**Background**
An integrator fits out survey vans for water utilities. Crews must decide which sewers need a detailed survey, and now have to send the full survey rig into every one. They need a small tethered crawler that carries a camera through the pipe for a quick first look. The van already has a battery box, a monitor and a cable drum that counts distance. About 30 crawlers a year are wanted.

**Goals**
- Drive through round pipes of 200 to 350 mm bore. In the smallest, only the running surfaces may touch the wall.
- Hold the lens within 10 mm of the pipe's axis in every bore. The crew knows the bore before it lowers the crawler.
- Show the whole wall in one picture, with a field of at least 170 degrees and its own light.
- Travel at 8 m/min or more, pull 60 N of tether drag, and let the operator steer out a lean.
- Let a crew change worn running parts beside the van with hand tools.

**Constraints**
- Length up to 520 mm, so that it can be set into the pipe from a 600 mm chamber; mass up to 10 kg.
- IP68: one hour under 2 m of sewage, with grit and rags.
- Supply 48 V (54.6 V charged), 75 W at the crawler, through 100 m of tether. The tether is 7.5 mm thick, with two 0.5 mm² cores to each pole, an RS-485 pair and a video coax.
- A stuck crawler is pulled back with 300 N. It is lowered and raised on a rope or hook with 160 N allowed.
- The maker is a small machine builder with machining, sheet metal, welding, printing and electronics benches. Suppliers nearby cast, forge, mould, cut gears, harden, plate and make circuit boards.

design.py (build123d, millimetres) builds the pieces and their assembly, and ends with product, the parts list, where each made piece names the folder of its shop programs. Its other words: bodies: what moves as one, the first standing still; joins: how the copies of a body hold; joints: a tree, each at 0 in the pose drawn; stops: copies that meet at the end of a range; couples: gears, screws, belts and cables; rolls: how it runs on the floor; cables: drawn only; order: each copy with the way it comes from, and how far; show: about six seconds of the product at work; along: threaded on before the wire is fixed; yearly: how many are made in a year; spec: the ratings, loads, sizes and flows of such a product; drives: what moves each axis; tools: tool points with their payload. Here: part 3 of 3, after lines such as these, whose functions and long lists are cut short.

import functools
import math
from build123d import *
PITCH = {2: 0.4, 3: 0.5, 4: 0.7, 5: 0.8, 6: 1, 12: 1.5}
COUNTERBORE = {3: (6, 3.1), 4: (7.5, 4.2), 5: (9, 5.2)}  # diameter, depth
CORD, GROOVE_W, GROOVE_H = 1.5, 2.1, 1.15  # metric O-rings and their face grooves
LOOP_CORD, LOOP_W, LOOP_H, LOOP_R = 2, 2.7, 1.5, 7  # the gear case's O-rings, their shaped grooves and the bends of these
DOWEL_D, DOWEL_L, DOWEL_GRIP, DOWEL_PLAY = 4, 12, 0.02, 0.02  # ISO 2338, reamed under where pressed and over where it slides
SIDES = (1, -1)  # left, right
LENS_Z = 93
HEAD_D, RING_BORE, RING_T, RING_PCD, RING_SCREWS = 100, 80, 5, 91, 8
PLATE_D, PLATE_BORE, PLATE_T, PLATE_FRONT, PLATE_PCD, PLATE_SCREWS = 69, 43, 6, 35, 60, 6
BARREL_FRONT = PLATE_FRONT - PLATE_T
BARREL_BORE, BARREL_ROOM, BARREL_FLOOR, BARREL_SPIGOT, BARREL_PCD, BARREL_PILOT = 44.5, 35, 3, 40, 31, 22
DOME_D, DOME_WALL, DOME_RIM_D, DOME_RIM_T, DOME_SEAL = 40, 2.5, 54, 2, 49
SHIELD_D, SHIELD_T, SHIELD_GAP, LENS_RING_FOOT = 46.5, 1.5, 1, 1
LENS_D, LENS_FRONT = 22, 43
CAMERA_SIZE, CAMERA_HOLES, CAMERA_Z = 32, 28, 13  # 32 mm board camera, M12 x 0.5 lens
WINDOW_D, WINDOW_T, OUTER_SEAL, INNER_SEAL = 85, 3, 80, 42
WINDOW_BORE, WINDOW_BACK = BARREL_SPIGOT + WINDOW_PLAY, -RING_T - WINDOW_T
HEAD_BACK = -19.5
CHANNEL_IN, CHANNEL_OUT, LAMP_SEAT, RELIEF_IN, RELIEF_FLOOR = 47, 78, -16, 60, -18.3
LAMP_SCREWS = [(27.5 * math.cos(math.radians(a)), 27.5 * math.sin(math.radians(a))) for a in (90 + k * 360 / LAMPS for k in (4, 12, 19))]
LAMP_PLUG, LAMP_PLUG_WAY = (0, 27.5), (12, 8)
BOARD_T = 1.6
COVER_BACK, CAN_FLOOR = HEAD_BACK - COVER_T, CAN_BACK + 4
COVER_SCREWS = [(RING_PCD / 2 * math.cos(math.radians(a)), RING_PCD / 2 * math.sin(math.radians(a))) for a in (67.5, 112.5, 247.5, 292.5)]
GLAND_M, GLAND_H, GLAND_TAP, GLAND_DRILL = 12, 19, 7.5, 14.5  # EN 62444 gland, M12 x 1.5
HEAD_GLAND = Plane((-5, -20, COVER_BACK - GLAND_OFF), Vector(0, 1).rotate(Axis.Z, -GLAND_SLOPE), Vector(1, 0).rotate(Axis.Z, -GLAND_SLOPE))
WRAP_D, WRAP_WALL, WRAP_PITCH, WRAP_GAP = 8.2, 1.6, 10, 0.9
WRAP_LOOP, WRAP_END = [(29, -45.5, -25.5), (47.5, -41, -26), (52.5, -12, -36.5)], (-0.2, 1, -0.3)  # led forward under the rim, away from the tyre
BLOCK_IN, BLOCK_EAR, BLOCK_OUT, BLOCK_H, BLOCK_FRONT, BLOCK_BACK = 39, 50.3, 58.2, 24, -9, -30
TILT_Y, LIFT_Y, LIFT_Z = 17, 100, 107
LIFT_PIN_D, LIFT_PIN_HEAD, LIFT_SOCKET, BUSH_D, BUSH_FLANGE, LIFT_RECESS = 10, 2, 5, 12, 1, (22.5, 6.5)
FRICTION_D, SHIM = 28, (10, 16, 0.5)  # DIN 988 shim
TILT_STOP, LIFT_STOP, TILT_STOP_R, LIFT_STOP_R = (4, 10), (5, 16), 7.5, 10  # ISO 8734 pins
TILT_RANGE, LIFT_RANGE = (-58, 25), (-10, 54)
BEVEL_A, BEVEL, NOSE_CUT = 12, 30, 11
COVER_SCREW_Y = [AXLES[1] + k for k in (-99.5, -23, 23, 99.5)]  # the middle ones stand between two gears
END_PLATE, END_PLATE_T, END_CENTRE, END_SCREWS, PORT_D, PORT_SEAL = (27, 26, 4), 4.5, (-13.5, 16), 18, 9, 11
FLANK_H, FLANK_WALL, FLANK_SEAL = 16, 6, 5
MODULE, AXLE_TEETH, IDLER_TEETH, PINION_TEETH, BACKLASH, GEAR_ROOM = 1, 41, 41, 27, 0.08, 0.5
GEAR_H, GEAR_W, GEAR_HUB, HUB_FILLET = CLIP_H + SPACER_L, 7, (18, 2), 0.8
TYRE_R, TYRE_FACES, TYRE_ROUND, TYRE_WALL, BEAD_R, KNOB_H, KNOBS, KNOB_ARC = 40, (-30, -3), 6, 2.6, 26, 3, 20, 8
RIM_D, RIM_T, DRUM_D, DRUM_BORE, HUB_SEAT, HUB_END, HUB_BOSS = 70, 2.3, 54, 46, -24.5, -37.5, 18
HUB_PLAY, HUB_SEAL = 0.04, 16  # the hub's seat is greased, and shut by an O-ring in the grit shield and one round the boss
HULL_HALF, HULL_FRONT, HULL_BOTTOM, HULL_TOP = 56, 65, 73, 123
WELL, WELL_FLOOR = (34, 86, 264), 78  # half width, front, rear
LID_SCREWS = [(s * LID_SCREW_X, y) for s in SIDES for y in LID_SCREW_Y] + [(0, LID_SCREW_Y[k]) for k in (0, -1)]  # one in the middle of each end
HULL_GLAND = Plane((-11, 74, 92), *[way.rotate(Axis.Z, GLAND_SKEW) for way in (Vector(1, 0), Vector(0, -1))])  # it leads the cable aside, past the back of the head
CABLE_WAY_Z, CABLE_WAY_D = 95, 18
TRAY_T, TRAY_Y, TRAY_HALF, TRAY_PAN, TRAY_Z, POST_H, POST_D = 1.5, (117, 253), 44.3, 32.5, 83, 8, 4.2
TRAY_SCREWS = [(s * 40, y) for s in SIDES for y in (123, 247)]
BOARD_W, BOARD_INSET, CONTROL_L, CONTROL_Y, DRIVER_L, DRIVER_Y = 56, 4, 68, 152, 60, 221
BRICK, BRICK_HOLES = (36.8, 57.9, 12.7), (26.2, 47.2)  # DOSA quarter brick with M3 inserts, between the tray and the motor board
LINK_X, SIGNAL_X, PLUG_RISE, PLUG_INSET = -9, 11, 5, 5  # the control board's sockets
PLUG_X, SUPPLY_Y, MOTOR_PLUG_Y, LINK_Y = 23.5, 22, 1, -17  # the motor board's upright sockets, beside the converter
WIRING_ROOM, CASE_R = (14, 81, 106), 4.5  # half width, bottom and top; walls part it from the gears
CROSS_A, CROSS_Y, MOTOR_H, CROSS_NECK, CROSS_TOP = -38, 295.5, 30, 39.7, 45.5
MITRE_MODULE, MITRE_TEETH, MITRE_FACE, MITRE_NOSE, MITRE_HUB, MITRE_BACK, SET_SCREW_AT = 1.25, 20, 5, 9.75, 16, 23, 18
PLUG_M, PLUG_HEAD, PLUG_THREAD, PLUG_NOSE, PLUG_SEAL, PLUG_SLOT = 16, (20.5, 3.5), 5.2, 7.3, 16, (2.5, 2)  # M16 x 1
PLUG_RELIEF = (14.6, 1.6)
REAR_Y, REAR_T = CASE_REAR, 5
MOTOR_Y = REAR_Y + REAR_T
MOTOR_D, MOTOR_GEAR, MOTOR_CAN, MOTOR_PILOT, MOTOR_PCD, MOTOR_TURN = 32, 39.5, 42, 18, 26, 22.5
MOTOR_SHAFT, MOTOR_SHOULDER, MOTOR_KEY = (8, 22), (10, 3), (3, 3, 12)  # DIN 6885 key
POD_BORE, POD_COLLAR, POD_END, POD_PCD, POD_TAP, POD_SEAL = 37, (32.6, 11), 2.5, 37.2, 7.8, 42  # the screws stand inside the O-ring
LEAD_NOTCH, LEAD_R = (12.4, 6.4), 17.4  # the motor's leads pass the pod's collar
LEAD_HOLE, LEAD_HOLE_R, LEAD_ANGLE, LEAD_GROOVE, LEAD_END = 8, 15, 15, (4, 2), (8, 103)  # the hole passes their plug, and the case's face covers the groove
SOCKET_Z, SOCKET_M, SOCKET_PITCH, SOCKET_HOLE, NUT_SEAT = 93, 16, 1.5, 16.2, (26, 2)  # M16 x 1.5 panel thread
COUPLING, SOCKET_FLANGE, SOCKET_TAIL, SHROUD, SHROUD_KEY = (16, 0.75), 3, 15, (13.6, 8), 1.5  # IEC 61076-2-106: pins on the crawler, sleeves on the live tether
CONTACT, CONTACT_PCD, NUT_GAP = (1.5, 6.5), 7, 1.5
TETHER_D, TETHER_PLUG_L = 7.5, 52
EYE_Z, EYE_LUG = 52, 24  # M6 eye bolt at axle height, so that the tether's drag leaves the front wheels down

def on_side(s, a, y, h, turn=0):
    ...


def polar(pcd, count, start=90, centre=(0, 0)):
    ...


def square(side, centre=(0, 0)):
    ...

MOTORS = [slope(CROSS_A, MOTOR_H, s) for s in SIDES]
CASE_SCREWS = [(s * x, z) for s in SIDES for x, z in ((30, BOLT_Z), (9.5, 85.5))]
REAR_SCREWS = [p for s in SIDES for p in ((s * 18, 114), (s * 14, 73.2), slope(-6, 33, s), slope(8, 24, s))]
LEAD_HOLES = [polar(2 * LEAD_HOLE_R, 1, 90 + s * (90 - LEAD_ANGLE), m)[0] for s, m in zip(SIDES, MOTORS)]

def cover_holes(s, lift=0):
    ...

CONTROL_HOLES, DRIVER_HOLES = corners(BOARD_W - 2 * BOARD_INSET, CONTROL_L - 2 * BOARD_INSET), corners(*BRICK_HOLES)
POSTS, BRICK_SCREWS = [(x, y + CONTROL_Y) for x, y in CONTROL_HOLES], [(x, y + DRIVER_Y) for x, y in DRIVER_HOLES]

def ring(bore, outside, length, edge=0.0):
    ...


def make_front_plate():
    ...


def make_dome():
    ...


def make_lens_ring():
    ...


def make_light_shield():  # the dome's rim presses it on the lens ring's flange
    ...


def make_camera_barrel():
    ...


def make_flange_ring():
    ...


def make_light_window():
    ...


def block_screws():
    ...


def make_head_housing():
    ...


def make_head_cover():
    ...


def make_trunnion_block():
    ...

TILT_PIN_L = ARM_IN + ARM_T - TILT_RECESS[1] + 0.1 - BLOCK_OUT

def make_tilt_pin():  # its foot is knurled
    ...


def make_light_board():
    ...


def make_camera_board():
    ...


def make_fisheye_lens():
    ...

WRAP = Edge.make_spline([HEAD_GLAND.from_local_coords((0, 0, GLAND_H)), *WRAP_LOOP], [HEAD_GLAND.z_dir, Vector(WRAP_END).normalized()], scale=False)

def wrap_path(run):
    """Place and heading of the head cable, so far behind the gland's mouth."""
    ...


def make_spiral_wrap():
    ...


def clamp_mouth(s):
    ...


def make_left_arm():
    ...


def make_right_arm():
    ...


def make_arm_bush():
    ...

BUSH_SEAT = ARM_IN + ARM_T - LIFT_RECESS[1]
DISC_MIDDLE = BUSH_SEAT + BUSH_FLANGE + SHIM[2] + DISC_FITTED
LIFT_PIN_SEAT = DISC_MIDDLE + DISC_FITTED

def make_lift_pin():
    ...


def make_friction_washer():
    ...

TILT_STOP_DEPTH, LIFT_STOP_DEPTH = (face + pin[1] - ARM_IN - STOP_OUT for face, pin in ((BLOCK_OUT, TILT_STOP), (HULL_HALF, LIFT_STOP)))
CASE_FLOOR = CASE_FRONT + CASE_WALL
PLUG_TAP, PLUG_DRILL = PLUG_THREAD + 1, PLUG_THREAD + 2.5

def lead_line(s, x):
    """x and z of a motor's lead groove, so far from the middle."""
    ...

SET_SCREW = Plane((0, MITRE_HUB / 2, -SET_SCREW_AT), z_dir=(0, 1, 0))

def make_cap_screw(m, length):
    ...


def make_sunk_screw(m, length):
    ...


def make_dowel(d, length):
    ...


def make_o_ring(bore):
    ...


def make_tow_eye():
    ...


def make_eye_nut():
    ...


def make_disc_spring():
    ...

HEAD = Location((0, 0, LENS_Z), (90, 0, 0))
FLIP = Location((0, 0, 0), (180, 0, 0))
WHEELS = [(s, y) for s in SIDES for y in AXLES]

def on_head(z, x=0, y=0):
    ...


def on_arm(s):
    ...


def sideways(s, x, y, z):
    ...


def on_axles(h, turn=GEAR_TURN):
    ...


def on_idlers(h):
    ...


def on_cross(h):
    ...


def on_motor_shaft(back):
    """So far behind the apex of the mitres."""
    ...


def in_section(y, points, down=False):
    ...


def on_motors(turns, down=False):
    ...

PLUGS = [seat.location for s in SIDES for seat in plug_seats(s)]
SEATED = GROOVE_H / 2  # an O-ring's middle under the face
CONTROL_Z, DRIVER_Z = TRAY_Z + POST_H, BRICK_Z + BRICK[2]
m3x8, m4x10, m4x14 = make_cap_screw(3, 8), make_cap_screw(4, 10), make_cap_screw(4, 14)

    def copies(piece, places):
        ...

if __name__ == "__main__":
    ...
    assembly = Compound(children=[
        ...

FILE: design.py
        *copies(make_tow_eye(), in_section(MOTOR_Y, [(0, EYE_Z)], down=True)),  # Tow eye
        *copies(make_eye_nut(), in_section(REAR_Y, [(0, EYE_Z)])),  # Eye nut

        on_arm(1) * make_left_arm(),  # Left arm-1
        on_arm(-1) * make_right_arm(),  # Right arm-1
        *copies(make_cap_screw(5, 12), [on_arm(s) * clamp_mouth(s).offset(-COUNTERBORE[5][1]).location for s in SIDES]),  # Clamp screw
        *copies(make_arm_bush(), [sideways(s, BUSH_SEAT, LIFT_Y, LIFT_Z) for s in SIDES]),  # Arm bush
        *copies(ring(*SHIM), [sideways(s, BUSH_SEAT + BUSH_FLANGE, LIFT_Y, LIFT_Z) for s in SIDES]),  # Lift shim
        *copies(make_lift_pin(), [sideways(s, LIFT_PIN_SEAT, LIFT_Y, LIFT_Z) for s in SIDES]),  # Lift pin
        *copies(make_disc_spring(), [sideways(s, DISC_MIDDLE, LIFT_Y, LIFT_Z) * way for s in SIDES for way in (FLIP, Location())]),  # Disc spring
        *copies(make_cap_screw(5, 30), [sideways(s, LIFT_PIN_SEAT + LIFT_PIN_HEAD, LIFT_Y, LIFT_Z) for s in SIDES]),  # Lift screw
        *copies(make_friction_washer(), [sideways(s, HULL_HALF, LIFT_Y, LIFT_Z) for s in SIDES]),  # Friction washer
        *copies(make_dowel(*LIFT_STOP), [sideways(s, HULL_HALF - LIFT_STOP_DEPTH, LIFT_Y - LIFT_STOP_R, LIFT_Z) for s in SIDES]),  # Lift stop

        HEAD * make_head_housing(),  # Head housing-1
        on_head(LAMP_SEAT) * make_light_board(),  # Light board-1
        *copies(make_cap_screw(2, 4), [on_head(LAMP_SEAT + BOARD_T, *p) for p in LAMP_SCREWS]),  # Light board screw
        *copies(make_o_ring(OUTER_SEAL), [on_head(WINDOW_BACK - SEATED), on_head(HEAD_BACK + SEATED)]),  # Head O-ring
        on_head(WINDOW_BACK) * make_light_window(),  # Light window-1
        HEAD * make_flange_ring(),  # Flange ring-1
        *copies(m3x8, [on_head(-COUNTERBORE[3][1], *p) for p in polar(RING_PCD, RING_SCREWS)]),  # Flange screw
        HEAD * make_camera_barrel(),  # Camera barrel-1
        on_head(SEATED - RING_T) * make_o_ring(INNER_SEAL),  # Barrel O-ring-1
        *copies(make_sunk_screw(3, 16), [on_head(HEAD_BACK, *p) * FLIP for p in polar(BARREL_PCD, 4)]),  # Barrel screw
        on_head(CAMERA_Z) * make_camera_board(),  # Camera board-1
        on_head(CAMERA_Z + BOARD_T) * make_fisheye_lens(),  # Fisheye lens-1
        *copies(make_cap_screw(2, 5), [on_head(CAMERA_Z + BOARD_T, *p) for p in square(CAMERA_HOLES)]),  # Camera screw
        on_head(BARREL_FRONT - (SHIELD_GAP + SHIELD_T) / 2) * make_light_shield(),  # Light shield-1
        HEAD * make_lens_ring(),  # Lens ring-1
        on_head(BARREL_FRONT - SEATED) * make_o_ring(DOME_SEAL),  # Dome O-ring-1
        HEAD * make_dome(),  # Dome-1
        HEAD * make_front_plate(),  # Front plate-1
        *copies(m3x8, [on_head(PLATE_FRONT - COUNTERBORE[3][1], *p) for p in polar(PLATE_PCD, PLATE_SCREWS)]),  # Front screw
        HEAD * make_head_cover(),  # Head cover-1

        *copies(make_sunk_screw(3, 10), [on_head(COVER_BACK, *p) * FLIP for p in COVER_SCREWS]),  # Head cover screw
        *copies(make_trunnion_block(), [HEAD * Location((0, 0, 0), (0, 0, turn)) for turn in (0, 180)]),  # Trunnion block
        *copies(m4x14, [on_head(BLOCK_BACK + COUNTERBORE[4][1], *p) * FLIP for p in block_screws()]),  # Block screw
        *copies(make_tilt_pin(), [sideways(s, BLOCK_OUT, TILT_Y, LENS_Z) for s in SIDES]),  # Tilt pin
        *copies(make_dowel(*TILT_STOP), [sideways(s, BLOCK_OUT - TILT_STOP_DEPTH, TILT_Y + TILT_STOP_R, LENS_Z) for s in SIDES]),  # Tilt stop
        *copies(ring(4.3, 16, 1.2), [sideways(s, BLOCK_OUT + TILT_PIN_L, TILT_Y, LENS_Z) for s in SIDES]),  # Tilt washer
        *copies(make_cap_screw(4, 8), [sideways(s, BLOCK_OUT + TILT_PIN_L + 1.2, TILT_Y, LENS_Z) for s in SIDES]),  # Tilt screw
        HEAD * make_spiral_wrap(),  # Spiral wrap-1
    ])


# ================================================================ the product
ALUMINIUM, STAINLESS, GEAR_STEEL, ACETAL = "aluminium 6061-T6", "stainless steel 316", "case-hardening steel 16MnCr5", "acetal (POM)"
PALE, BLACK = "matt anodised aluminium", "dark grey anodised"
HANDS = ("left", "right")
UP, DOWN, AHEAD, BEHIND = [0, 0, 1], [0, 0, -1], [0, -1, 0], [0, 1, 0]
MOTOR_RPM, MOTOR_TORQUE, MOTOR_PEAK, GEAR_YIELD = 60, 2.9, 3.4, 0.89  # the peak is what the drivers' current limit allows
REDUCTION = AXLE_TEETH / PINION_TEETH
MOTOR_NAME = f"planetary gear motor {MOTOR_D} mm, 24 V, 25 W, {MOTOR_RPM} rpm, {MOTOR_TORQUE} N m, keyed shaft on ball bearings, with leads and plug"
SOCKET_NAME = "circular connector M16, IEC 61076-2-106, male, 8 pins, panel, front mount, 100 V, 5 A, IP68, with its panel seal and potted leads"
CAMERA_NAME = "CCD board camera 32 x 32, 12 V 1.2 W, 380,000 pixels, with 190 degree fisheye lens"


def xyz(v):
    return [round(c, 4) + 0.0 for c in Vector(v)]


def made(material, finish, **more):
    return {"material": material, "finish": finish, **more}


def bought(name, material, finish, grams, **more):
    return {"bought": name, "material": material, "finish": finish, "grams": grams, **more}


def fastener(name):
    return {"bought": name, "finish": "stainless steel"}


def o_ring(bore):
    return {"bought": f"ORING {bore}x{CORD}", "material": "rubber NBR", "finish": "black rubber"}


def laid_o_ring(bore, grams):
    return bought(f"O-ring {bore} x {LOOP_CORD}, NBR 70 Shore A, laid in a shaped groove", "rubber NBR", "black rubber", grams)


def thread(male, d, pitch, start, end):
    return {"male": male, "d": d, "pitch": pitch, "from": xyz(start), "to": xyz(end)}


def axial(male, d, pitch, start, end, x=0, y=0):
    return thread(male, d, pitch, (x, y, start), (x, y, end))


def named(piece, *numbers):
    return [f"{piece}-{n}" for n in numbers]


def run(piece, count, batch=0):
    """So many copies in a row, from the first, the second or a later batch of that size."""
    return named(piece, *range(batch * count + 1, (batch + 1) * count + 1))


def put(copies, way=None, travel=60, **more):
    step = {"put": [copies] if isinstance(copies, str) else copies, **more}
    return {**step, "from": xyz(way), "travel": travel} if way else step


def led(copies, *moves):
    return put(copies, path=[xyz(move) for move in moves])


def group(name, *steps):
    return {"group": name, "steps": list(steps)}


def side_way(s, a, y, h):
    return on_side(s, a, y, h).position - on_side(s, 0, 0, 0).position


def head_point(x, y, z):
    return (HEAD * Location((x, y, z))).position


PENNY_WASHER = bought("large or penny washer M4, 16 x 1.2, stainless A2", "stainless steel 304", "stainless steel", 1.76)

made_pieces = {
    **{name: made(ALUMINIUM, PALE) for name in ("Hull", "Lid", "Left housing", "Right housing", "End plate", "Rear plate", "Motor pod", "Left arm", "Right arm", "Wheel cap",
                                               "Head housing", "Flange ring", "Camera barrel", "Front plate", "Head cover", "Trunnion block", "Head stop", "Idler cap")},
    **{name: made(STAINLESS, "stainless steel") for name in ("Hub", "Inner spacer", "Outer spacer", "Grit shield", "Lift pin", "Tilt pin", "Gasket stop", "Cover stop")},  # the hubs' weight gives grip
    **{name: made(GEAR_STEEL, "blackened steel") for name in ("Axle gear", "Idler gear", "Idler pin", "Pinion", "Cross shaft")},
    **{name: made(ACETAL, "black plastic") for name in ("Arm bush", "Friction washer")},
    **{name: made(STAINLESS, "polished stainless steel") for name in ("Left cover", "Right cover")},
    **{name: made("rubber NBR", "black rubber") for name in ("Lid gasket", "Left cover gasket", "Right cover gasket")},
    **{name: made("foam", "black rubber") for name in ("Light shield", "Tyre insert")},  # closed-cell nitrile
    **{name: made("FR4", "green board") for name in ("Control board", "Motor board")},
    "Axle": made("stainless steel 420", "stainless steel"),
    "Light board": made("FR4", "white board"),
    "Gear case": made(ALUMINIUM, PALE, threads=[thread(False, PLUG_M, 1, p.position, (p * Location((0, 0, -PLUG_TAP))).position) for p in PLUGS]),
    "Case plug": made(ALUMINIUM, BLACK, threads=[axial(True, PLUG_M, 1, -PLUG_RELIEF[1], -PLUG_THREAD)]),
    "Lifting bridge": made(ALUMINIUM, BLACK),
    "Lens ring": made(ALUMINIUM, "polished aluminium"),
    "Light window": made("PC", "clear"),
    "Tray": made("aluminium 5052-H32", "aluminium"),
    "Tyre": made("rubber NR", "black rubber"),
}

bought_pieces = {
    **{name: fastener("ISO4762 M3x8") for name in ("Flange screw", "Front screw")},
    **{name: fastener("ISO4762 M4x10") for name in ("Bridge screw", "Gear screw", "Case screw")},
    **{name: fastener("ISO4762 M4x14") for name in ("Flank screw", "Block screw")},
    **{name: fastener("ISO10642 M3x10") for name in ("Motor screw", "Head cover screw")},
    **{name: fastener("ISO10642 M4x12") for name in ("Wheel screw", "Rear screw")},
    **{name: fastener(f"ISO2338 {DOWEL_D}x{DOWEL_L}") for name in ("Flank dowel", "Case dowel", "Rear dowel")},
    **{name: bought(f"hardened dowel pin {d} m6 x {length}, stainless C1, ISO 8734", "stainless steel 420", "stainless steel", grams)
       for name, (d, length), grams in (("Lift stop", LIFT_STOP, 2.5), ("Tilt stop", TILT_STOP, 1))},
    "Light board screw": fastener("ISO4762 M2x4"),
    "Camera screw": fastener("ISO4762 M2x5"),
    "End plate screw": fastener("ISO4762 M3x6"),
    "Wing screw": fastener("ISO4762 M3x10"),
    "Head stop screw": fastener("ISO4762 M3x12"),
    "Barrel screw": fastener("ISO10642 M3x16"),
    "Tilt screw": fastener("ISO4762 M4x8"),
    "Lid screw": fastener("ISO4762 M4x12"),
    "Clamp screw": fastener("ISO4762 M5x12"),
    "Lift screw": fastener("ISO4762 M5x30"),
    **{name: fastener("ISO7380 M3x6") for name in ("Board screw", "Converter screw")},
    "Cover screw": fastener("ISO7380 M3x10"),
    "Cap pin": fastener("ISO2338 3x8"),
    "Tray screw": fastener("ISO7380 M4x8"),
    "Pod screw": fastener("ISO10642 M3x12"),
    "Eye nut": fastener("ISO7040 M6"),
    "Set screw": {"bought": "ISO4026 M4x4"},
    "Board post": {"bought": f"STANDOFF M3x{POST_H}"},
    "Gear washer": PENNY_WASHER,
    "Tilt washer": PENNY_WASHER,
    "Port O-ring": o_ring(PORT_SEAL),
    "Flank O-ring": o_ring(FLANK_SEAL),
    "Plug O-ring": o_ring(PLUG_SEAL),
    "Head O-ring": o_ring(OUTER_SEAL),
    "Barrel O-ring": o_ring(INNER_SEAL),
    "Dome O-ring": o_ring(DOME_SEAL),
    "Pod O-ring": o_ring(POD_SEAL),
    "Hub O-ring": o_ring(HUB_SEAL),
    "Cap O-ring": o_ring(HUB_BOSS),
    "Hull O-ring": laid_o_ring(54, 0.7),
    "Wing O-ring": laid_o_ring(35, 0.5),
    "Rear O-ring": laid_o_ring(148, 1.9),
    **{f"Axle bearing {part}": {"bought": "BEARING 6900"} for part in ("outer", "inner")},
    **{f"Tip bearing {part}": bought("ball bearing MR148 ZZ, 8 x 14 x 4", "bearing steel 100Cr6", "steel", grams) for part, grams in (("outer", 1.4), ("inner", 0.6))},
    "Circlip": bought("bore circlip DIN 472 22 x 1, groove 23 x 1.1", "spring steel", "blackened spring steel", 1, flexible=True),
    "Disc spring": bought("disc spring DIN 2093 B, 20 x 10.2 x 0.8, 748 N, stainless", "stainless spring steel 301", "stainless steel", 1.5, flexible=True),
    "Lift shim": bought("shim ring 10 x 16 x 0.5, stainless, DIN 988", "stainless steel 304", "stainless steel", 0.5),
    "Motor shim": bought("shim ring 8 x 14 x 0.5, stainless, DIN 988", "stainless steel 304", "stainless steel", 0.4),
    "Shaft seal": bought("rotary shaft seal 12 x 22 x 5, type A-P for 5 bar, nbr, stainless spring", "rubber NBR", "black rubber", 3),
    "Wiper": bought("rotary shaft seal 12 x 22 x 3, springless wiper type VC, nbr", "rubber NBR", "black rubber", 1.4),
    "Axle key": bought("parallel key DIN6885 A 3 x 3 x 12, stainless A4", STAINLESS, "stainless steel", 0.8),
    "Gear key": bought("parallel key DIN6885 A 3 x 3 x 8, steel C45", "steel C45", "bright steel", 0.5),
    "Motor key": bought("parallel key DIN6885 A 3 x 3 x 12, steel C45", "steel C45", "bright steel", 0.8),
    "Idler bush": bought("sintered bronze bush 8 x 12 x 8", "sintered bronze SINT-A50, oil-soaked", "bronze", 3.3),
    "Cross bush": bought("wrapped composite bush 8 x 10 x 12", "steel, lined with bronze and PTFE", "bronze", 2.4),
    "Thrust washer": bought("sintered bronze thrust washer 8 x 16 x 1", "sintered bronze SINT-A50, oil-soaked", "bronze", 1),
    "Cross mitre": bought(f"mitre gear module {MITRE_MODULE}, {MITRE_TEETH} teeth, hardened, bore 10, hub 16 s6", "steel C45", "blackened steel", 18),
    "Motor mitre": bought(f"mitre gear module {MITRE_MODULE}, {MITRE_TEETH} teeth, hardened, bore 8 with keyway and M4 set screw", "steel C45", "blackened steel", 21,
                          threads=[thread(False, 4, PITCH[4], SET_SCREW.origin, SET_SCREW.offset((MOTOR_SHAFT[0] - MITRE_HUB) / 2).origin)]),
    "Converter": bought("isolated DC-DC converter, quarter brick with baseplate, 18 to 75 V in, 24 V out, 100 W, negative on/off logic", "aluminium and potting", "black plastic", 65,
                        threads=[axial(False, 3, PITCH[3], 0, BRICK[2], *p) for p in DRIVER_HOLES]),
    "Gear motor": bought(MOTOR_NAME, "steel and zinc", "grey zinc steel", 360, threads=[axial(False, 3, PITCH[3], 0, -7, *p) for p in polar(MOTOR_PCD, 4, 45)]),
    "Motor shaft": bought(MOTOR_NAME, "steel C45", "steel", 10),
    "Tether socket": bought(SOCKET_NAME, "brass, nickel plated", "nickel", 21,
                            threads=[axial(True, SOCKET_M, SOCKET_PITCH, -SOCKET_TAIL, 0), axial(True, *COUPLING, SOCKET_FLANGE, SOCKET_FLANGE + SHROUD[1])]),
    "Socket nut": bought(SOCKET_NAME, "brass, nickel plated", "nickel", 2.8, threads=[axial(False, SOCKET_M, SOCKET_PITCH, 0, 3)]),
    "Tether plug": bought("circular cable connector M16, IEC 61076-2-106, female, 8 sleeves, straight, 100 V, 5 A, IP68", "pa66", "black plastic", 28,
                          threads=[axial(False, *COUPLING, NUT_GAP, SHROUD[1])]),
    "Tow eye": bought("eye bolt M6, 75 kg, stainless A2", "stainless steel 304", "stainless steel", 45, threads=[axial(True, 6, PITCH[6], 0, -13)]),
    "Test valve": bought("pressure test valve M5 with cap and sealing ring", "brass", "nickel", 2.5, threads=[axial(True, 5, PITCH[5], 0, -5)]),
    "Cable gland": bought("brass cable gland M12 x 1.5, cable 3 to 6.5 mm, IP68", "brass", "nickel-plated", 9, threads=[axial(True, 12, PITCH[12], 0, -6)]),
    "Desiccant pack": bought("silica gel pack 1.5 g, self-adhesive", "paper", "white paper", 1.5),
    "Camera board": bought(CAMERA_NAME, "FR4", "green board", 9),
    "Fisheye lens": bought(CAMERA_NAME, "glass", "gloss black plastic", 19),
    "Dome": bought(f"optical dome port {DOME_D} mm with flange, acrylic", "acrylic", "clear", 9),
    "Spiral wrap": bought(f"spiral cable wrap {WRAP_D} mm, polyethylene", "HDPE", "white plastic", 1.5, flexible=True),
}

bodies = {
    "hull": ["Hull-1"],
    "arms": ["Left arm-1", "Right arm-1", *run("Arm bush", 2), *run("Clamp screw", 2)],
    "head": [*[f"{name}-1" for name in ("Head housing", "Light board", "Light window", "Flange ring", "Camera barrel", "Barrel O-ring", "Camera board", "Fisheye lens", "Light shield",
                                        "Lens ring", "Dome O-ring", "Dome", "Front plate", "Head cover", "Spiral wrap")],
             *[copy for name in ("Head O-ring", "Trunnion block", "Tilt pin", "Tilt stop", "Tilt washer", "Tilt screw") for copy in run(name, 2)],
             *[copy for name in ("Barrel screw", "Camera screw", "Head cover screw", "Block screw") for copy in run(name, 4)],
             *run("Light board screw", len(LAMP_SCREWS)), *run("Flange screw", RING_SCREWS), *run("Front screw", PLATE_SCREWS), "Cable gland-2", "Desiccant pack-2", "Test valve-2"],
}
joints = [
    {"name": "lift", "type": "hinge", "on": "hull", "moves": "arms", "at": [0, LIFT_Y, LIFT_Z], "axis": [-1, 0, 0], "range": list(LIFT_RANGE),
     "holds_by": ["Friction washer-1", "Left arm-1"]},
    {"name": "tilt", "type": "hinge", "on": "arms", "moves": "head", "at": [0, TILT_Y, LENS_Z], "axis": [-1, 0, 0], "range": list(TILT_RANGE), "after": {"lift": LIFT_RANGE[1]},
     "holds_by": ["Left arm-1", "Tilt pin-1"]},
]
STOPS_IN = {"Lid gasket-1": run("Gasket stop", len(LID_SCREWS)), **{f"{hand.title()} cover gasket-1": run("Cover stop", len(cover_holes(1)), i) for i, hand in enumerate(HANDS)}}
joins = [["Desiccant pack-1", "Hull-1", "glue"], ["Desiccant pack-2", "Head cover-1", "glue"],
         *[[post, "Tray-1", "press"] for post in run("Board post", len(POSTS))],
         *[[stop, sheet, "press"] for sheet, stops in STOPS_IN.items() for stop in stops]]
locked = [*[pair for screw, nut, count in (("Wheel screw", "Axle", 6), ("Gear screw", "Axle", 6), ("Grit shield", "Axle", 6), ("Set screw", "Motor mitre", 2), ("Tilt screw", "Tilt pin", 2))
            for pair in zip(run(screw, count), run(nut, count))],
          *[(screw, "Hull-1") for screw in run("Lift screw", 2)], ("Cable gland-1", "Hull-1"), ("Cable gland-2", "Head cover-1")]
joins += [[*pair, "glue"] for pair in locked]  # thread lock and sealant, which hand tools undo
joins += [["Fisheye lens-1", "Camera board-1", "glue"]]  # the camera is sold with its lens holder screwed to the board
couples, drives, wheels = [], [], []


def add_shaft(name, place, axis, copies, follows=None, between=None, ratio=None):
    bodies[name] = copies
    joints.append({"name": name, "type": "hinge", "on": "hull", "moves": name, "at": xyz(place.position), "axis": xyz(axis)})
    if follows:
        couples.append({"follows": name, "drive": follows, "ratio": ratio, "between": between})


for i, (s, hand) in enumerate(zip(SIDES, HANDS)):
    axis, housing, n = side_way(s, 0, 0, s), f"{hand.title()} housing-1", i + 1
    driver = None
    for k, place in reversed(list(enumerate(("front", "middle", "rear")))):
        w, wheel, idler = 3 * i + k + 1, f"{hand} {place} wheel", f"{hand} {place} idler"
        if driver:
            add_shaft(idler, on_idlers(GEAR_H)[w - 1], axis, [f"Idler gear-{w}", f"Idler bush-{w}"], driver, [f"Idler gear-{w}", f"Axle gear-{w + 1}"], -AXLE_TEETH / IDLER_TEETH)
        add_shaft(wheel, on_axles(sum(TYRE_FACES) / 2)[w - 1], axis,
                  [*[f"{name}-{w}" for name in ("Axle", "Axle gear", "Gear key", "Gear washer", "Gear screw", "Grit shield", "Hub O-ring", "Axle key", "Hub", "Cap pin",
                                                 "Tyre", "Tyre insert", "Cap O-ring", "Wheel cap", "Wheel screw")],
                   *[copy for name in ("Axle bearing inner", "Inner spacer") for copy in named(name, w, w + 6)]],
                  driver and idler, [f"Axle gear-{w}", f"Idler gear-{w}"], -IDLER_TEETH / AXLE_TEETH)
        driver = wheel
        wheels.append([wheel, f"Tyre-{w}"])
        joins += [[f"Idler bush-{w}", f"Idler gear-{w}", "press"], [f"Idler pin-{w}", f"Idler cap-{w - i}" if k < 2 else "Gear case-1", "press"],
                  *[[f"{name}-{w}", housing, "press"] for name in ("Shaft seal", "Wiper")], [f"Cap pin-{w}", f"Hub-{w}", "press"],
                  [f"Tyre-{w}", f"Hub-{w}", "press"]]  # the tyre is stretched on and clamped by its cap
    w, rear = 3 * n, f"{hand} rear wheel"
    add_shaft(f"{hand} rear idler", on_idlers(GEAR_H)[w - 1], axis, [f"Idler gear-{w}", f"Idler bush-{w}"], rear, [f"Idler gear-{w}", f"Axle gear-{w}"], -AXLE_TEETH / IDLER_TEETH)
    add_shaft(f"{hand} pinion", on_cross(GEAR_H)[i], axis, [f"{name}-{n}" for name in ("Pinion", "Cross mitre", "Cross bush")],
              f"{hand} rear idler", [f"Pinion-{n}", f"Idler gear-{w}"], -IDLER_TEETH / PINION_TEETH)
    add_shaft(f"{hand} motor", on_motor_shaft(MOTOR_Y - CROSS_Y)[i], (0, -s, 0),
              [f"{name}-{n}" for name in ("Motor shaft", "Motor shim", "Motor key", "Motor mitre", "Set screw", "Tip bearing inner")], f"{hand} pinion", [f"Motor mitre-{n}", f"Cross mitre-{n}"], -1)
    drives.append({"joint": rear, "by": [f"Gear motor-{n}", f"Motor shaft-{n}"], "rated": round(MOTOR_TORQUE * REDUCTION * GEAR_YIELD, 1),
                   "peak": round(MOTOR_PEAK * REDUCTION * GEAR_YIELD, 1), "speed": 6 * MOTOR_RPM / REDUCTION})
    joins += [[f"Arm bush-{n}", f"{hand.title()} arm-1", "press"], [f"Lift stop-{n}", "Hull-1", "press"], [f"Case dowel-{n}", "Hull-1", "press"], [f"Rear dowel-{n}", "Rear plate-1", "press"],
              *[[f"{name}-{n}", f"Trunnion block-{n}", "press"] for name in ("Tilt pin", "Tilt stop")], *[[dowel, housing, "press"] for dowel in run("Flank dowel", 2, i)],
              *[[f"{name}-{n}", f"Cross mitre-{n}", "press"] for name in ("Pinion", "Cross bush")], *[[f"{name}-{n}", "Gear case-1", "press"] for name in ("Cross shaft", "Tip bearing outer")]]


def with_stops(sheet, way):
    return group(sheet[:-2].lower(), put(sheet), put(STOPS_IN[sheet], way, 10))


def side_unit(i):
    """A housing with its three axles, gears and cover."""
    s, hand = SIDES[i], HANDS[i].title()
    out, under, inward = side_way(s, 0, 0, 1), side_way(s, 0, 0, -1), side_way(s, -1, 0, 0)
    three, front, cover_screws = (lambda name, upper=0: run(name, 3, i + 2 * upper)), (3 * i + 1, 3 * i + 2), run("Cover screw", len(cover_holes(s)), i)
    return [
        with_stops(f"{hand} cover gasket-1", out),
        *[group(f"idler {w}", put(f"Idler gear-{w}"), put(f"Idler bush-{w}", out, 20)) for w in range(3 * i + 1, 3 * i + 4)],
        *[group(f"idler pin {w}", put(f"Idler cap-{w - i}"), put(f"Idler pin-{w}", under, 30)) for w in front],
        group(f"{HANDS[i]} side", put(f"{hand} housing-1"),
              put(three("Axle bearing outer") + three("Axle bearing inner"), out), put(three("Outer spacer") + three("Inner spacer"), out),
              put(three("Axle bearing outer", 1) + three("Axle bearing inner", 1), out), put(three("Circlip"), out),
              put(three("Axle"), under), put(three("Shaft seal"), under, 30), put(three("Wiper"), under, 30), put(three("Grit shield"), under, 20), put(three("Inner spacer", 1), out),
              led(three("Gear key"), (0, 3, 0), out * 30), put(three("Axle gear"), out), put(three("Gear washer"), out), put(three("Gear screw"), out),
              *[put(f"@{name} {w}", out) for name in ("idler", "idler pin") for w in front],
              put(f"@{HANDS[i]} cover gasket", out, 20), put(f"{hand} cover-1", out, 20),
              put(cover_screws[:len(COVER_SCREW_Y)], out, 20), put(cover_screws[len(COVER_SCREW_Y):], side_way(s, math.tan(math.radians(BEVEL)), 0, 1).normalized(), 20),
              put(f"Port O-ring-{i + 1}", AHEAD, 20), put(f"End plate-{i + 1}", AHEAD, 20), put(run("End plate screw", 4, i), AHEAD, 20),
              put(three("Hub O-ring"), under, 20), led(three("Axle key"), (0, 3, 0), under * 30), put(run("Flank dowel", 2, i) + run("Flank O-ring", 4, i), inward, 20)),
    ]


def wheel_fitting(i):
    """A wheel comes off its axle, steps aside past the other row, and is free."""
    under, aside = side_way(SIDES[i], 0, 0, -1), side_way(SIDES[i], 1, 0, 0)
    return [*[led(f"@wheel {w}", under * 13.5, aside * 7, under * 10.5, aside * 10, under * 20) for w in range(3 * i + 1, 3 * i + 4)],
            *[put(run(name, 3, i), under, travel) for name, travel in (("Cap O-ring", 12), ("Wheel cap", 12), ("Wheel screw", 20))]]


def cross_drive(i):
    """What goes into one side of the gear case."""
    out, n, rearward = side_way(SIDES[i], 0, 0, 1), i + 1, (0, 50, 0)
    return [put(f"@idler {3 * n}", BEHIND), put(f"Idler pin-{3 * n}", out), put(f"Thrust washer-{n}", BEHIND), led(f"@pinion {n}", side_way(SIDES[i], -2.7, 0, 0), rearward),
            put(f"Cross shaft-{n}", out, 70), put([f"Tip bearing outer-{n}", f"Tip bearing inner-{n}"], BEHIND, 30),
            put(run("Plug O-ring", 2, i), out, 30), put(run("Case plug", 2, i), out, 30)]


def arm_fitting(i):
    way, n = (SIDES[i], 0, 0), i + 1
    return [put(f"@{HANDS[i]} arm", way, 30), *[put(copy, way, 30) for copy in (f"Lift shim-{n}", *run("Disc spring", 2, i), f"Lift pin-{n}")], put(f"Lift screw-{n}", way, 40)]


order = [
    *side_unit(0), *side_unit(1), with_stops("Lid gasket-1", UP),
    *[group(f"wheel {w}", put(f"Hub-{w}"), *[put(f"{name}-{w}", side_way(s, 0, 0, -1)) for name in ("Cap pin", "Tyre insert", "Tyre")]) for w, (s, _) in enumerate(WHEELS, 1)],
    *[group(f"pinion {n}", put(f"Cross mitre-{n}"), *[put(f"{name}-{n}", side_way(s, 0, 0, -1), 20) for name in ("Pinion", "Cross bush")]) for n, s in enumerate(SIDES, 1)],
    group("gear case", put("Gear case-1"), *cross_drive(0), *cross_drive(1)),
    group("rear plate", put("Rear plate-1"), put(run("Rear dowel", 2), AHEAD, 20), put("Tether socket-1", BEHIND, 30),
          put("Socket nut-1", AHEAD, 30), put("Tow eye-1", BEHIND, 30), put("Eye nut-1", AHEAD, 20),
          *[put([f"Gear motor-{n}", f"Motor shaft-{n}"], BEHIND, 40) for n in (1, 2)], put(run("Motor screw", 8), AHEAD, 30),
          put(run("Pod O-ring", 2), BEHIND, 100), put(run("Motor pod", 2), BEHIND, 100), put(run("Pod screw", 8), AHEAD, 30), put(run("Motor shim", 2), AHEAD, 30),
          *[led(f"Motor key-{n}", Plane(place).x_dir * 2.5, (0, -30, 0)) for n, place in enumerate(on_motor_shaft(0), 1)], put(run("Motor mitre", 2), AHEAD, 30),
          *[put(f"Set screw-{n}", Plane(place).y_dir, 10) for n, place in enumerate(on_motor_shaft(0), 1)]),
    group("tray", put("Tray-1"), put(run("Board post", len(POSTS)), DOWN, 20), put("Converter-1", UP, 20), put(run("Converter screw", len(BRICK_SCREWS)), DOWN, 20),
          put(["Control board-1", "Motor board-1"], UP, 20), put(run("Board screw", len(POSTS + BRICK_SCREWS)), UP, 20)),
    group("lid", put("Lid-1"), put(["Lifting bridge-1", "Test valve-1"], UP, 20), put(run("Bridge screw", 2), UP, 20)),
    group("camera", put(["Camera board-1", "Fisheye lens-1"])),
    group("barrel", put("Camera barrel-1"), put("@camera", AHEAD, 40), put(run("Camera screw", 4), AHEAD, 40), put("Lens ring-1", AHEAD, 30), put("Light shield-1", AHEAD, 30),
          put("Dome O-ring-1", AHEAD, 30), put("Dome-1", AHEAD, 30), put("Front plate-1", AHEAD, 30), put(run("Front screw", PLATE_SCREWS), AHEAD, 30), put("Barrel O-ring-1", BEHIND, 20)),
    group("head cover", put("Head cover-1"), put("Desiccant pack-2", AHEAD, 30), put("Test valve-2", BEHIND, 20)),
    *[group(f"trunnion {n}", put(f"Trunnion block-{n}"), put([f"Tilt pin-{n}", f"Tilt stop-{n}"], (s, 0, 0), 20)) for n, s in enumerate(SIDES, 1)],
    group("head", put("Head housing-1"), put("Light board-1", AHEAD, 30), put(run("Light board screw", len(LAMP_SCREWS)), AHEAD, 30), put("Head O-ring-1", AHEAD, 20),
          put("Light window-1", AHEAD, 20), put("Flange ring-1", AHEAD, 20), put(run("Flange screw", RING_SCREWS), AHEAD, 20), put("@barrel", AHEAD, 30),
          put(run("Barrel screw", 4), BEHIND, 30), put("Head O-ring-2", BEHIND, 20), put("@head cover", BEHIND, 30), put(run("Head cover screw", 4), BEHIND, 30),
          put("Cable gland-2", Plane(HEAD * HEAD_GLAND.location).z_dir, 30),
          put("@trunnion 1", BEHIND, 40), put("@trunnion 2", BEHIND, 40), put(run("Block screw", 4), BEHIND, 30), put("Spiral wrap-1", in_place="wound")),
    *[group(f"{hand} arm", put(f"{hand.title()} arm-1"), put(f"Arm bush-{n}", (s, 0, 0), 20)) for n, (s, hand) in enumerate(zip(SIDES, HANDS), 1)],

    put("Hull-1"), put(run("Case dowel", 2), BEHIND, 20), put("Cable gland-1", HULL_GLAND.z_dir, 40), put("Head stop-1", AHEAD, 20), put(run("Head stop screw", 2), AHEAD, 50),
    *[step for i, s in enumerate(SIDES) for step in (put(f"Lift stop-{i + 1}", (s, 0, 0), 20), put(f"@{HANDS[i]} side", side_way(s, 1, 0, 0)),
                                                     led(run("Flank screw", 4, i), side_way(s, -28, 0, 0), (0, 0, 40)))],
    put(["Hull O-ring-1", *run("Wing O-ring", 2)], BEHIND, 20), put("@gear case", BEHIND), put(run("Case screw", len(CASE_SCREWS)) + run("Wing screw", 2), BEHIND),
    put("Rear O-ring-1", BEHIND, 20), put("@rear plate", BEHIND), put(run("Rear screw", len(REAR_SCREWS)), BEHIND, 110),
    put("Desiccant pack-1", UP), put("@tray", UP), put(run("Tray screw", len(TRAY_SCREWS)), UP),
    *[put(f"Friction washer-{n}", (s, 0, 0), 30) for n, s in enumerate(SIDES, 1)],
    *arm_fitting(1), put("@head", (1, 0, 0), 160), *arm_fitting(0),
    *[put(f"Tilt {name}-{n}", (s, 0, 0), 20) for n, s in enumerate(SIDES, 1) for name in ("washer", "screw")], put(run("Clamp screw", 2), Plane(on_arm(1)).y_dir, 20),
    put("@lid gasket", UP, 20), put("@lid", UP, 20), put(run("Lid screw", len(LID_SCREWS)), UP, 20), *wheel_fitting(0), *wheel_fitting(1), put("Tether plug-1", BEHIND),
]


def cable(d, finish, *points):
    return {"d": d, "finish": finish, "through": [[body, xyz(at), xyz(Vector(way).normalized())] for body, at, way in points]}


def in_head(at, way):
    return "head", head_point(*at), head_point(*way) - head_point(0, 0, 0)


def motor_lead(i, pole):
    """From a motor's terminal along its pod, by the rear plate's groove into the wiring room, and on to the motor board."""
    s, up, x, hole_z = SIDES[i], SIDES[pole], MOTORS[i][0], LEAD_HOLES[i][1]
    terminal = (on_motors((-MOTOR_TURN, MOTOR_TURN))[i] * Location((0, up * 9, -MOTOR_GEAR - MOTOR_CAN - 3.8))).position
    side, high, groove = x - s * LEAD_R, hole_z - 1.2 + up * 0.7, REAR_Y + LEAD_GROOVE[1] / 2
    (first_x, first_z), (last_x, last_z) = lead_line(s, s * side - 3.5), lead_line(s, WIRING_ROOM[0])
    along = (last_x - first_x, 0, last_z - first_z)
    return cable(1.3, POLES[pole], ("hull", terminal, Vector(side, terminal.Y, high) - terminal), ("hull", (side, terminal.Y - 6, high), AHEAD), ("hull", (side, MOTOR_Y - 0.5, high), AHEAD),
                 ("hull", (first_x, groove, first_z + up * 0.7), along), ("hull", (last_x, groove, last_z + up * 0.7), along),
                 ("hull", (s * 11, REAR_Y - 4, last_z + up * 0.7), AHEAD), ("hull", (s * 5.5, CASE_FLOOR + 2, CABLE_WAY_Z + 2 + up), AHEAD),
                 ("hull", (s * 5.5, WELL[2], CABLE_WAY_Z + 2 + up), AHEAD), ("hull", (s * 13, DRIVER_Y + 20, LOOP_Z + up), (s, -3, 0)),
                 ("hull", (s * PLUG_X, DRIVER_Y + MOTOR_PLUG_Y + up, DRIVER_PLUG_Z), DOWN))


POLES = ("red plastic", "black plastic")
CONTROL_PLUG_Z, DRIVER_PLUG_Z = (z + BOARD_T + PLUG_RISE for z in (CONTROL_Z, DRIVER_Z))
LOOP_Z, SOCKET_BACK = DRIVER_PLUG_Z + 11, MOTOR_Y - SOCKET_TAIL
CONTROL_FRONT, CONTROL_PLUG_Y = CONTROL_Y - CONTROL_L / 2, CONTROL_Y + CONTROL_L / 2 - PLUG_INSET
SPLIT, HULL_SPLIT = (gland.from_local_coords((0, 0, -11)) for gland in (HEAD_GLAND, HULL_GLAND))  # where the head cable's sheath ends
BOW_POINTS = [(9, 53.5, 95), (12.5, 48, 103.5), (13, 45, 118.5), (17.5, 39.5, 127.5), (24.5, 32.5, 130), (33, 27, 126), (41, 27.5, 114.5), (44, 35, 102)]
BOW = Edge.make_spline([HULL_GLAND.from_local_coords((0, 0, GLAND_H)), *BOW_POINTS, head_point(*WRAP_LOOP[-1])], [HULL_GLAND.z_dir, in_head(WRAP @ 1, -(WRAP % 1))[2]],
                       scale=False)  # the head cable's slack, which lets it keep a radius of 15 mm in every setting
TETHER_Y = MOTOR_Y + SOCKET_FLANGE + TETHER_PLUG_L
GRIP = ("hull", (-52, 483, 118), (-1, 2.5, 2.5))  # where the strain wire takes the tether's pull, and leaves a slack bow to the plug

# Rails. 48 V (54.6 V charged), 2 A: from the operator's battery box, by its fuse and latching stop switch, through two 0.5 mm2 cores and two contacts to each pole,
#        to the motor board (3.15 A fuse, surge diode). The tether's live contacts are sleeves, sunk in their insert.
#        100 m of tether is 3.5 ohms and leaves 41 V at the full 75 W; the converter works down to 18 V.
#        24 V, 4 A: the isolated converter under the motor board. No motor current returns by the video's screen, the only ground between crawler and operator.
#        5 V, 1 A and 12 V, 1 A: two converters on the control board, fed with 24 V by the link cable.
# Each motor (24 V, 1.1 A rated, held to 1.3 A): one DRV8251A on the motor board, by its pair of leads. The bridges short the motors to brake, and when the serial link is silent for 0.5 s.
#        Each bridge gives its winding's current by the link cable: 2.6 V at rated load, 2.9 V or more at a stall. The controller reports it, and stops a side after 2 s over 2.7 V.
#        It also holds the sum of the two to 5.2 V, or 2.2 A, by shortening both sides' pulses, and stops both after 2 s at that limit.
# Camera (12 V, 0.1 A): the control board's short-proof 12 V converter, by the head cable; its video returns by the same cable to the line driver, and by the signal cable to the tether.
# Light board (46 LEDs, 14 V, 0.23 A): the control board's constant-current driver, behind its own 0.5 A fuse and dimmed in 32 steps, by the head cable.
# Commands: RS-485 from the tether, by the signal cable to the control board, and by the link cable to the two bridges.
# Each lead ends in a keyed plug; the head cable's contacts are latched into theirs after threading. The cables are drawn to the boards' sockets without them
cables = [
    cable(TETHER_D, "black rubber", ("hull", (0, TETHER_Y - 10, SOCKET_Z), BEHIND), ("hull", (0, TETHER_Y + 10, SOCKET_Z), BEHIND), ("hull", (16, 432, 88), BEHIND),
          ("hull", (-17, 464, 94), (-3, 1, 1)), GRIP, ("hull", (-50, 515, 147), (1, 3, 1.8)), ("hull", (8, 560, 167), (5, 2, 1)), ("hull", (95, 600, 191), (3, 1.5, 1.2))),  # tether
    cable(1.5, "stainless steel", ("hull", (0, MOTOR_Y + 27, EYE_Z + 5), BEHIND), ("hull", (-3, 375, EYE_Z + 8), (-1, 4, 1.2)), GRIP),  # strain wire
    *[cable(2, finish, ("hull", (x, SOCKET_BACK, SOCKET_Z - 2.5), AHEAD), ("hull", (x, WELL[2] + 2, CABLE_WAY_Z - 2.5), AHEAD), ("hull", (x - 14, WELL[2] - 9, DRIVER_PLUG_Z + 3), (-1, -0.5, 1.5)),
            ("hull", (-PLUG_X, DRIVER_Y + SUPPLY_Y + x, DRIVER_PLUG_Z), DOWN)) for x, finish in zip((-1.25, 1.25), POLES)],  # supply
    *[cable(2, "grey plastic", ("hull", (x, SOCKET_BACK, SOCKET_Z + 2.5), AHEAD), ("hull", (x, WELL[2] + 2, CABLE_WAY_Z + 5), AHEAD), ("hull", (x, DRIVER_Y + 22, LOOP_Z), AHEAD),
            ("hull", (SIGNAL_X + x, DRIVER_Y - 20, LOOP_Z - 2), AHEAD), ("hull", (SIGNAL_X + x, CONTROL_PLUG_Y, CONTROL_PLUG_Z), DOWN)) for x in (1.5, -1.5)],  # signal: video coax and RS-485 pair
    *[cable(1.2, finish, ("hull", (LINK_X + k, CONTROL_PLUG_Y, CONTROL_PLUG_Z), UP), ("hull", ((LINK_X - PLUG_X + 1.5 * k) / 2, DRIVER_Y - 30 - k / 2, LOOP_Z + k / 4), (-1, 1.5, 0)),
            ("hull", (-PLUG_X, DRIVER_Y + LINK_Y - k, DRIVER_PLUG_Z), DOWN)) for k, finish in zip(range(-7, 8, 2), [*POLES, *6 * ["grey plastic"]])],  # link
    *[motor_lead(i, pole) for i in range(len(SIDES)) for pole in range(len(POLES))],
    *[cable(1.2, finish, ("hull", (x, CONTROL_FRONT + 2, CONTROL_PLUG_Z - 2), AHEAD), ("hull", (x / 3 - 21, WELL[1] + 14, HULL_SPLIT.Z), (-1, -1, 0)), ("hull", HULL_SPLIT, HULL_GLAND.z_dir))
      for x, finish in zip(range(-4, 5, 2), [*POLES, *POLES, "yellow plastic"])],  # the head cable's cores
    cable(5, "black rubber", ("hull", HULL_SPLIT, HULL_GLAND.z_dir), *[("hull" if k < 4 else "head", BOW @ (k / 14), BOW % (k / 14)) for k in range(14)],
          *[in_head(at, -way) for at, way in map(wrap_path, (WRAP.length * k / 6 for k in range(6, -1, -1)))], in_head(SPLIT, -HEAD_GLAND.z_dir)),  # head
    *[cable(1.2, finish, in_head(SPLIT, (0.3, 1, 1)), in_head((x - 3, -2, HEAD_BACK), (0, 0, 1)), in_head((x, 0, CAMERA_Z - 4), (0, 0, 1)))
      for x, finish in zip((2, 0, -2), [*POLES, "yellow plastic"])],  # camera
    *[cable(1.2, finish, in_head(SPLIT, (0.3, 1, 1)), in_head((x - 10, 8, -26), (0, 1, 0)), in_head((x, LAMP_PLUG[1], LAMP_SEAT - 5), (0, 0, 1))) for x, finish in zip((1, -1), POLES)],  # light
]

product = {
    "name": "Six-wheeled sewer screening crawler",
    "yearly": 30,
    "pieces": {**{name: {"folder": name.lower().replace(" ", "_"), **piece} for name, piece in made_pieces.items()}, **bought_pieces},
    "bodies": bodies,
    "joins": joins,
    "joints": joints,
    "stops": [{"joint": joint, "at": end, "between": ["Left arm-1", pin]} for joint, ends, pin in (("lift", LIFT_RANGE, "Lift stop-1"), ("tilt", TILT_RANGE, "Tilt stop-1")) for end in ends],
    "couples": couples,
    "rolls": {"along": AHEAD, "wheels": wheels},
    "drives": drives,
    "tools": [{"on": "Fisheye lens-1", "at": xyz(head_point(0, 0, LENS_FRONT)), "payload_kg": 0}],
    "cables": cables,
    "order": order,
    "show": [{"light": True, "seconds": 0.4}, {"move": {"lift": 45, "tilt": -45}, "seconds": 1.3}, {"move": {"roll": 400}, "seconds": 2.5, "steady": True},
             {"move": {"tilt": 0}, "seconds": 0.9}, {"move": {"lift": 0}, "seconds": 1.1}],
    "spec": {"size": [450, 175, 143], "grams": 9800, "volts": 48, "watts": 75, "ip": 68,
             "loads": [{"on": "Tow eye-1", "newtons": 300, "way": BEHIND}, {"on": "Lifting bridge-1", "newtons": 160, "way": UP},
                       *[{"joint": drive["joint"], "newton_metres": drive["peak"]} for drive in drives]]},
}
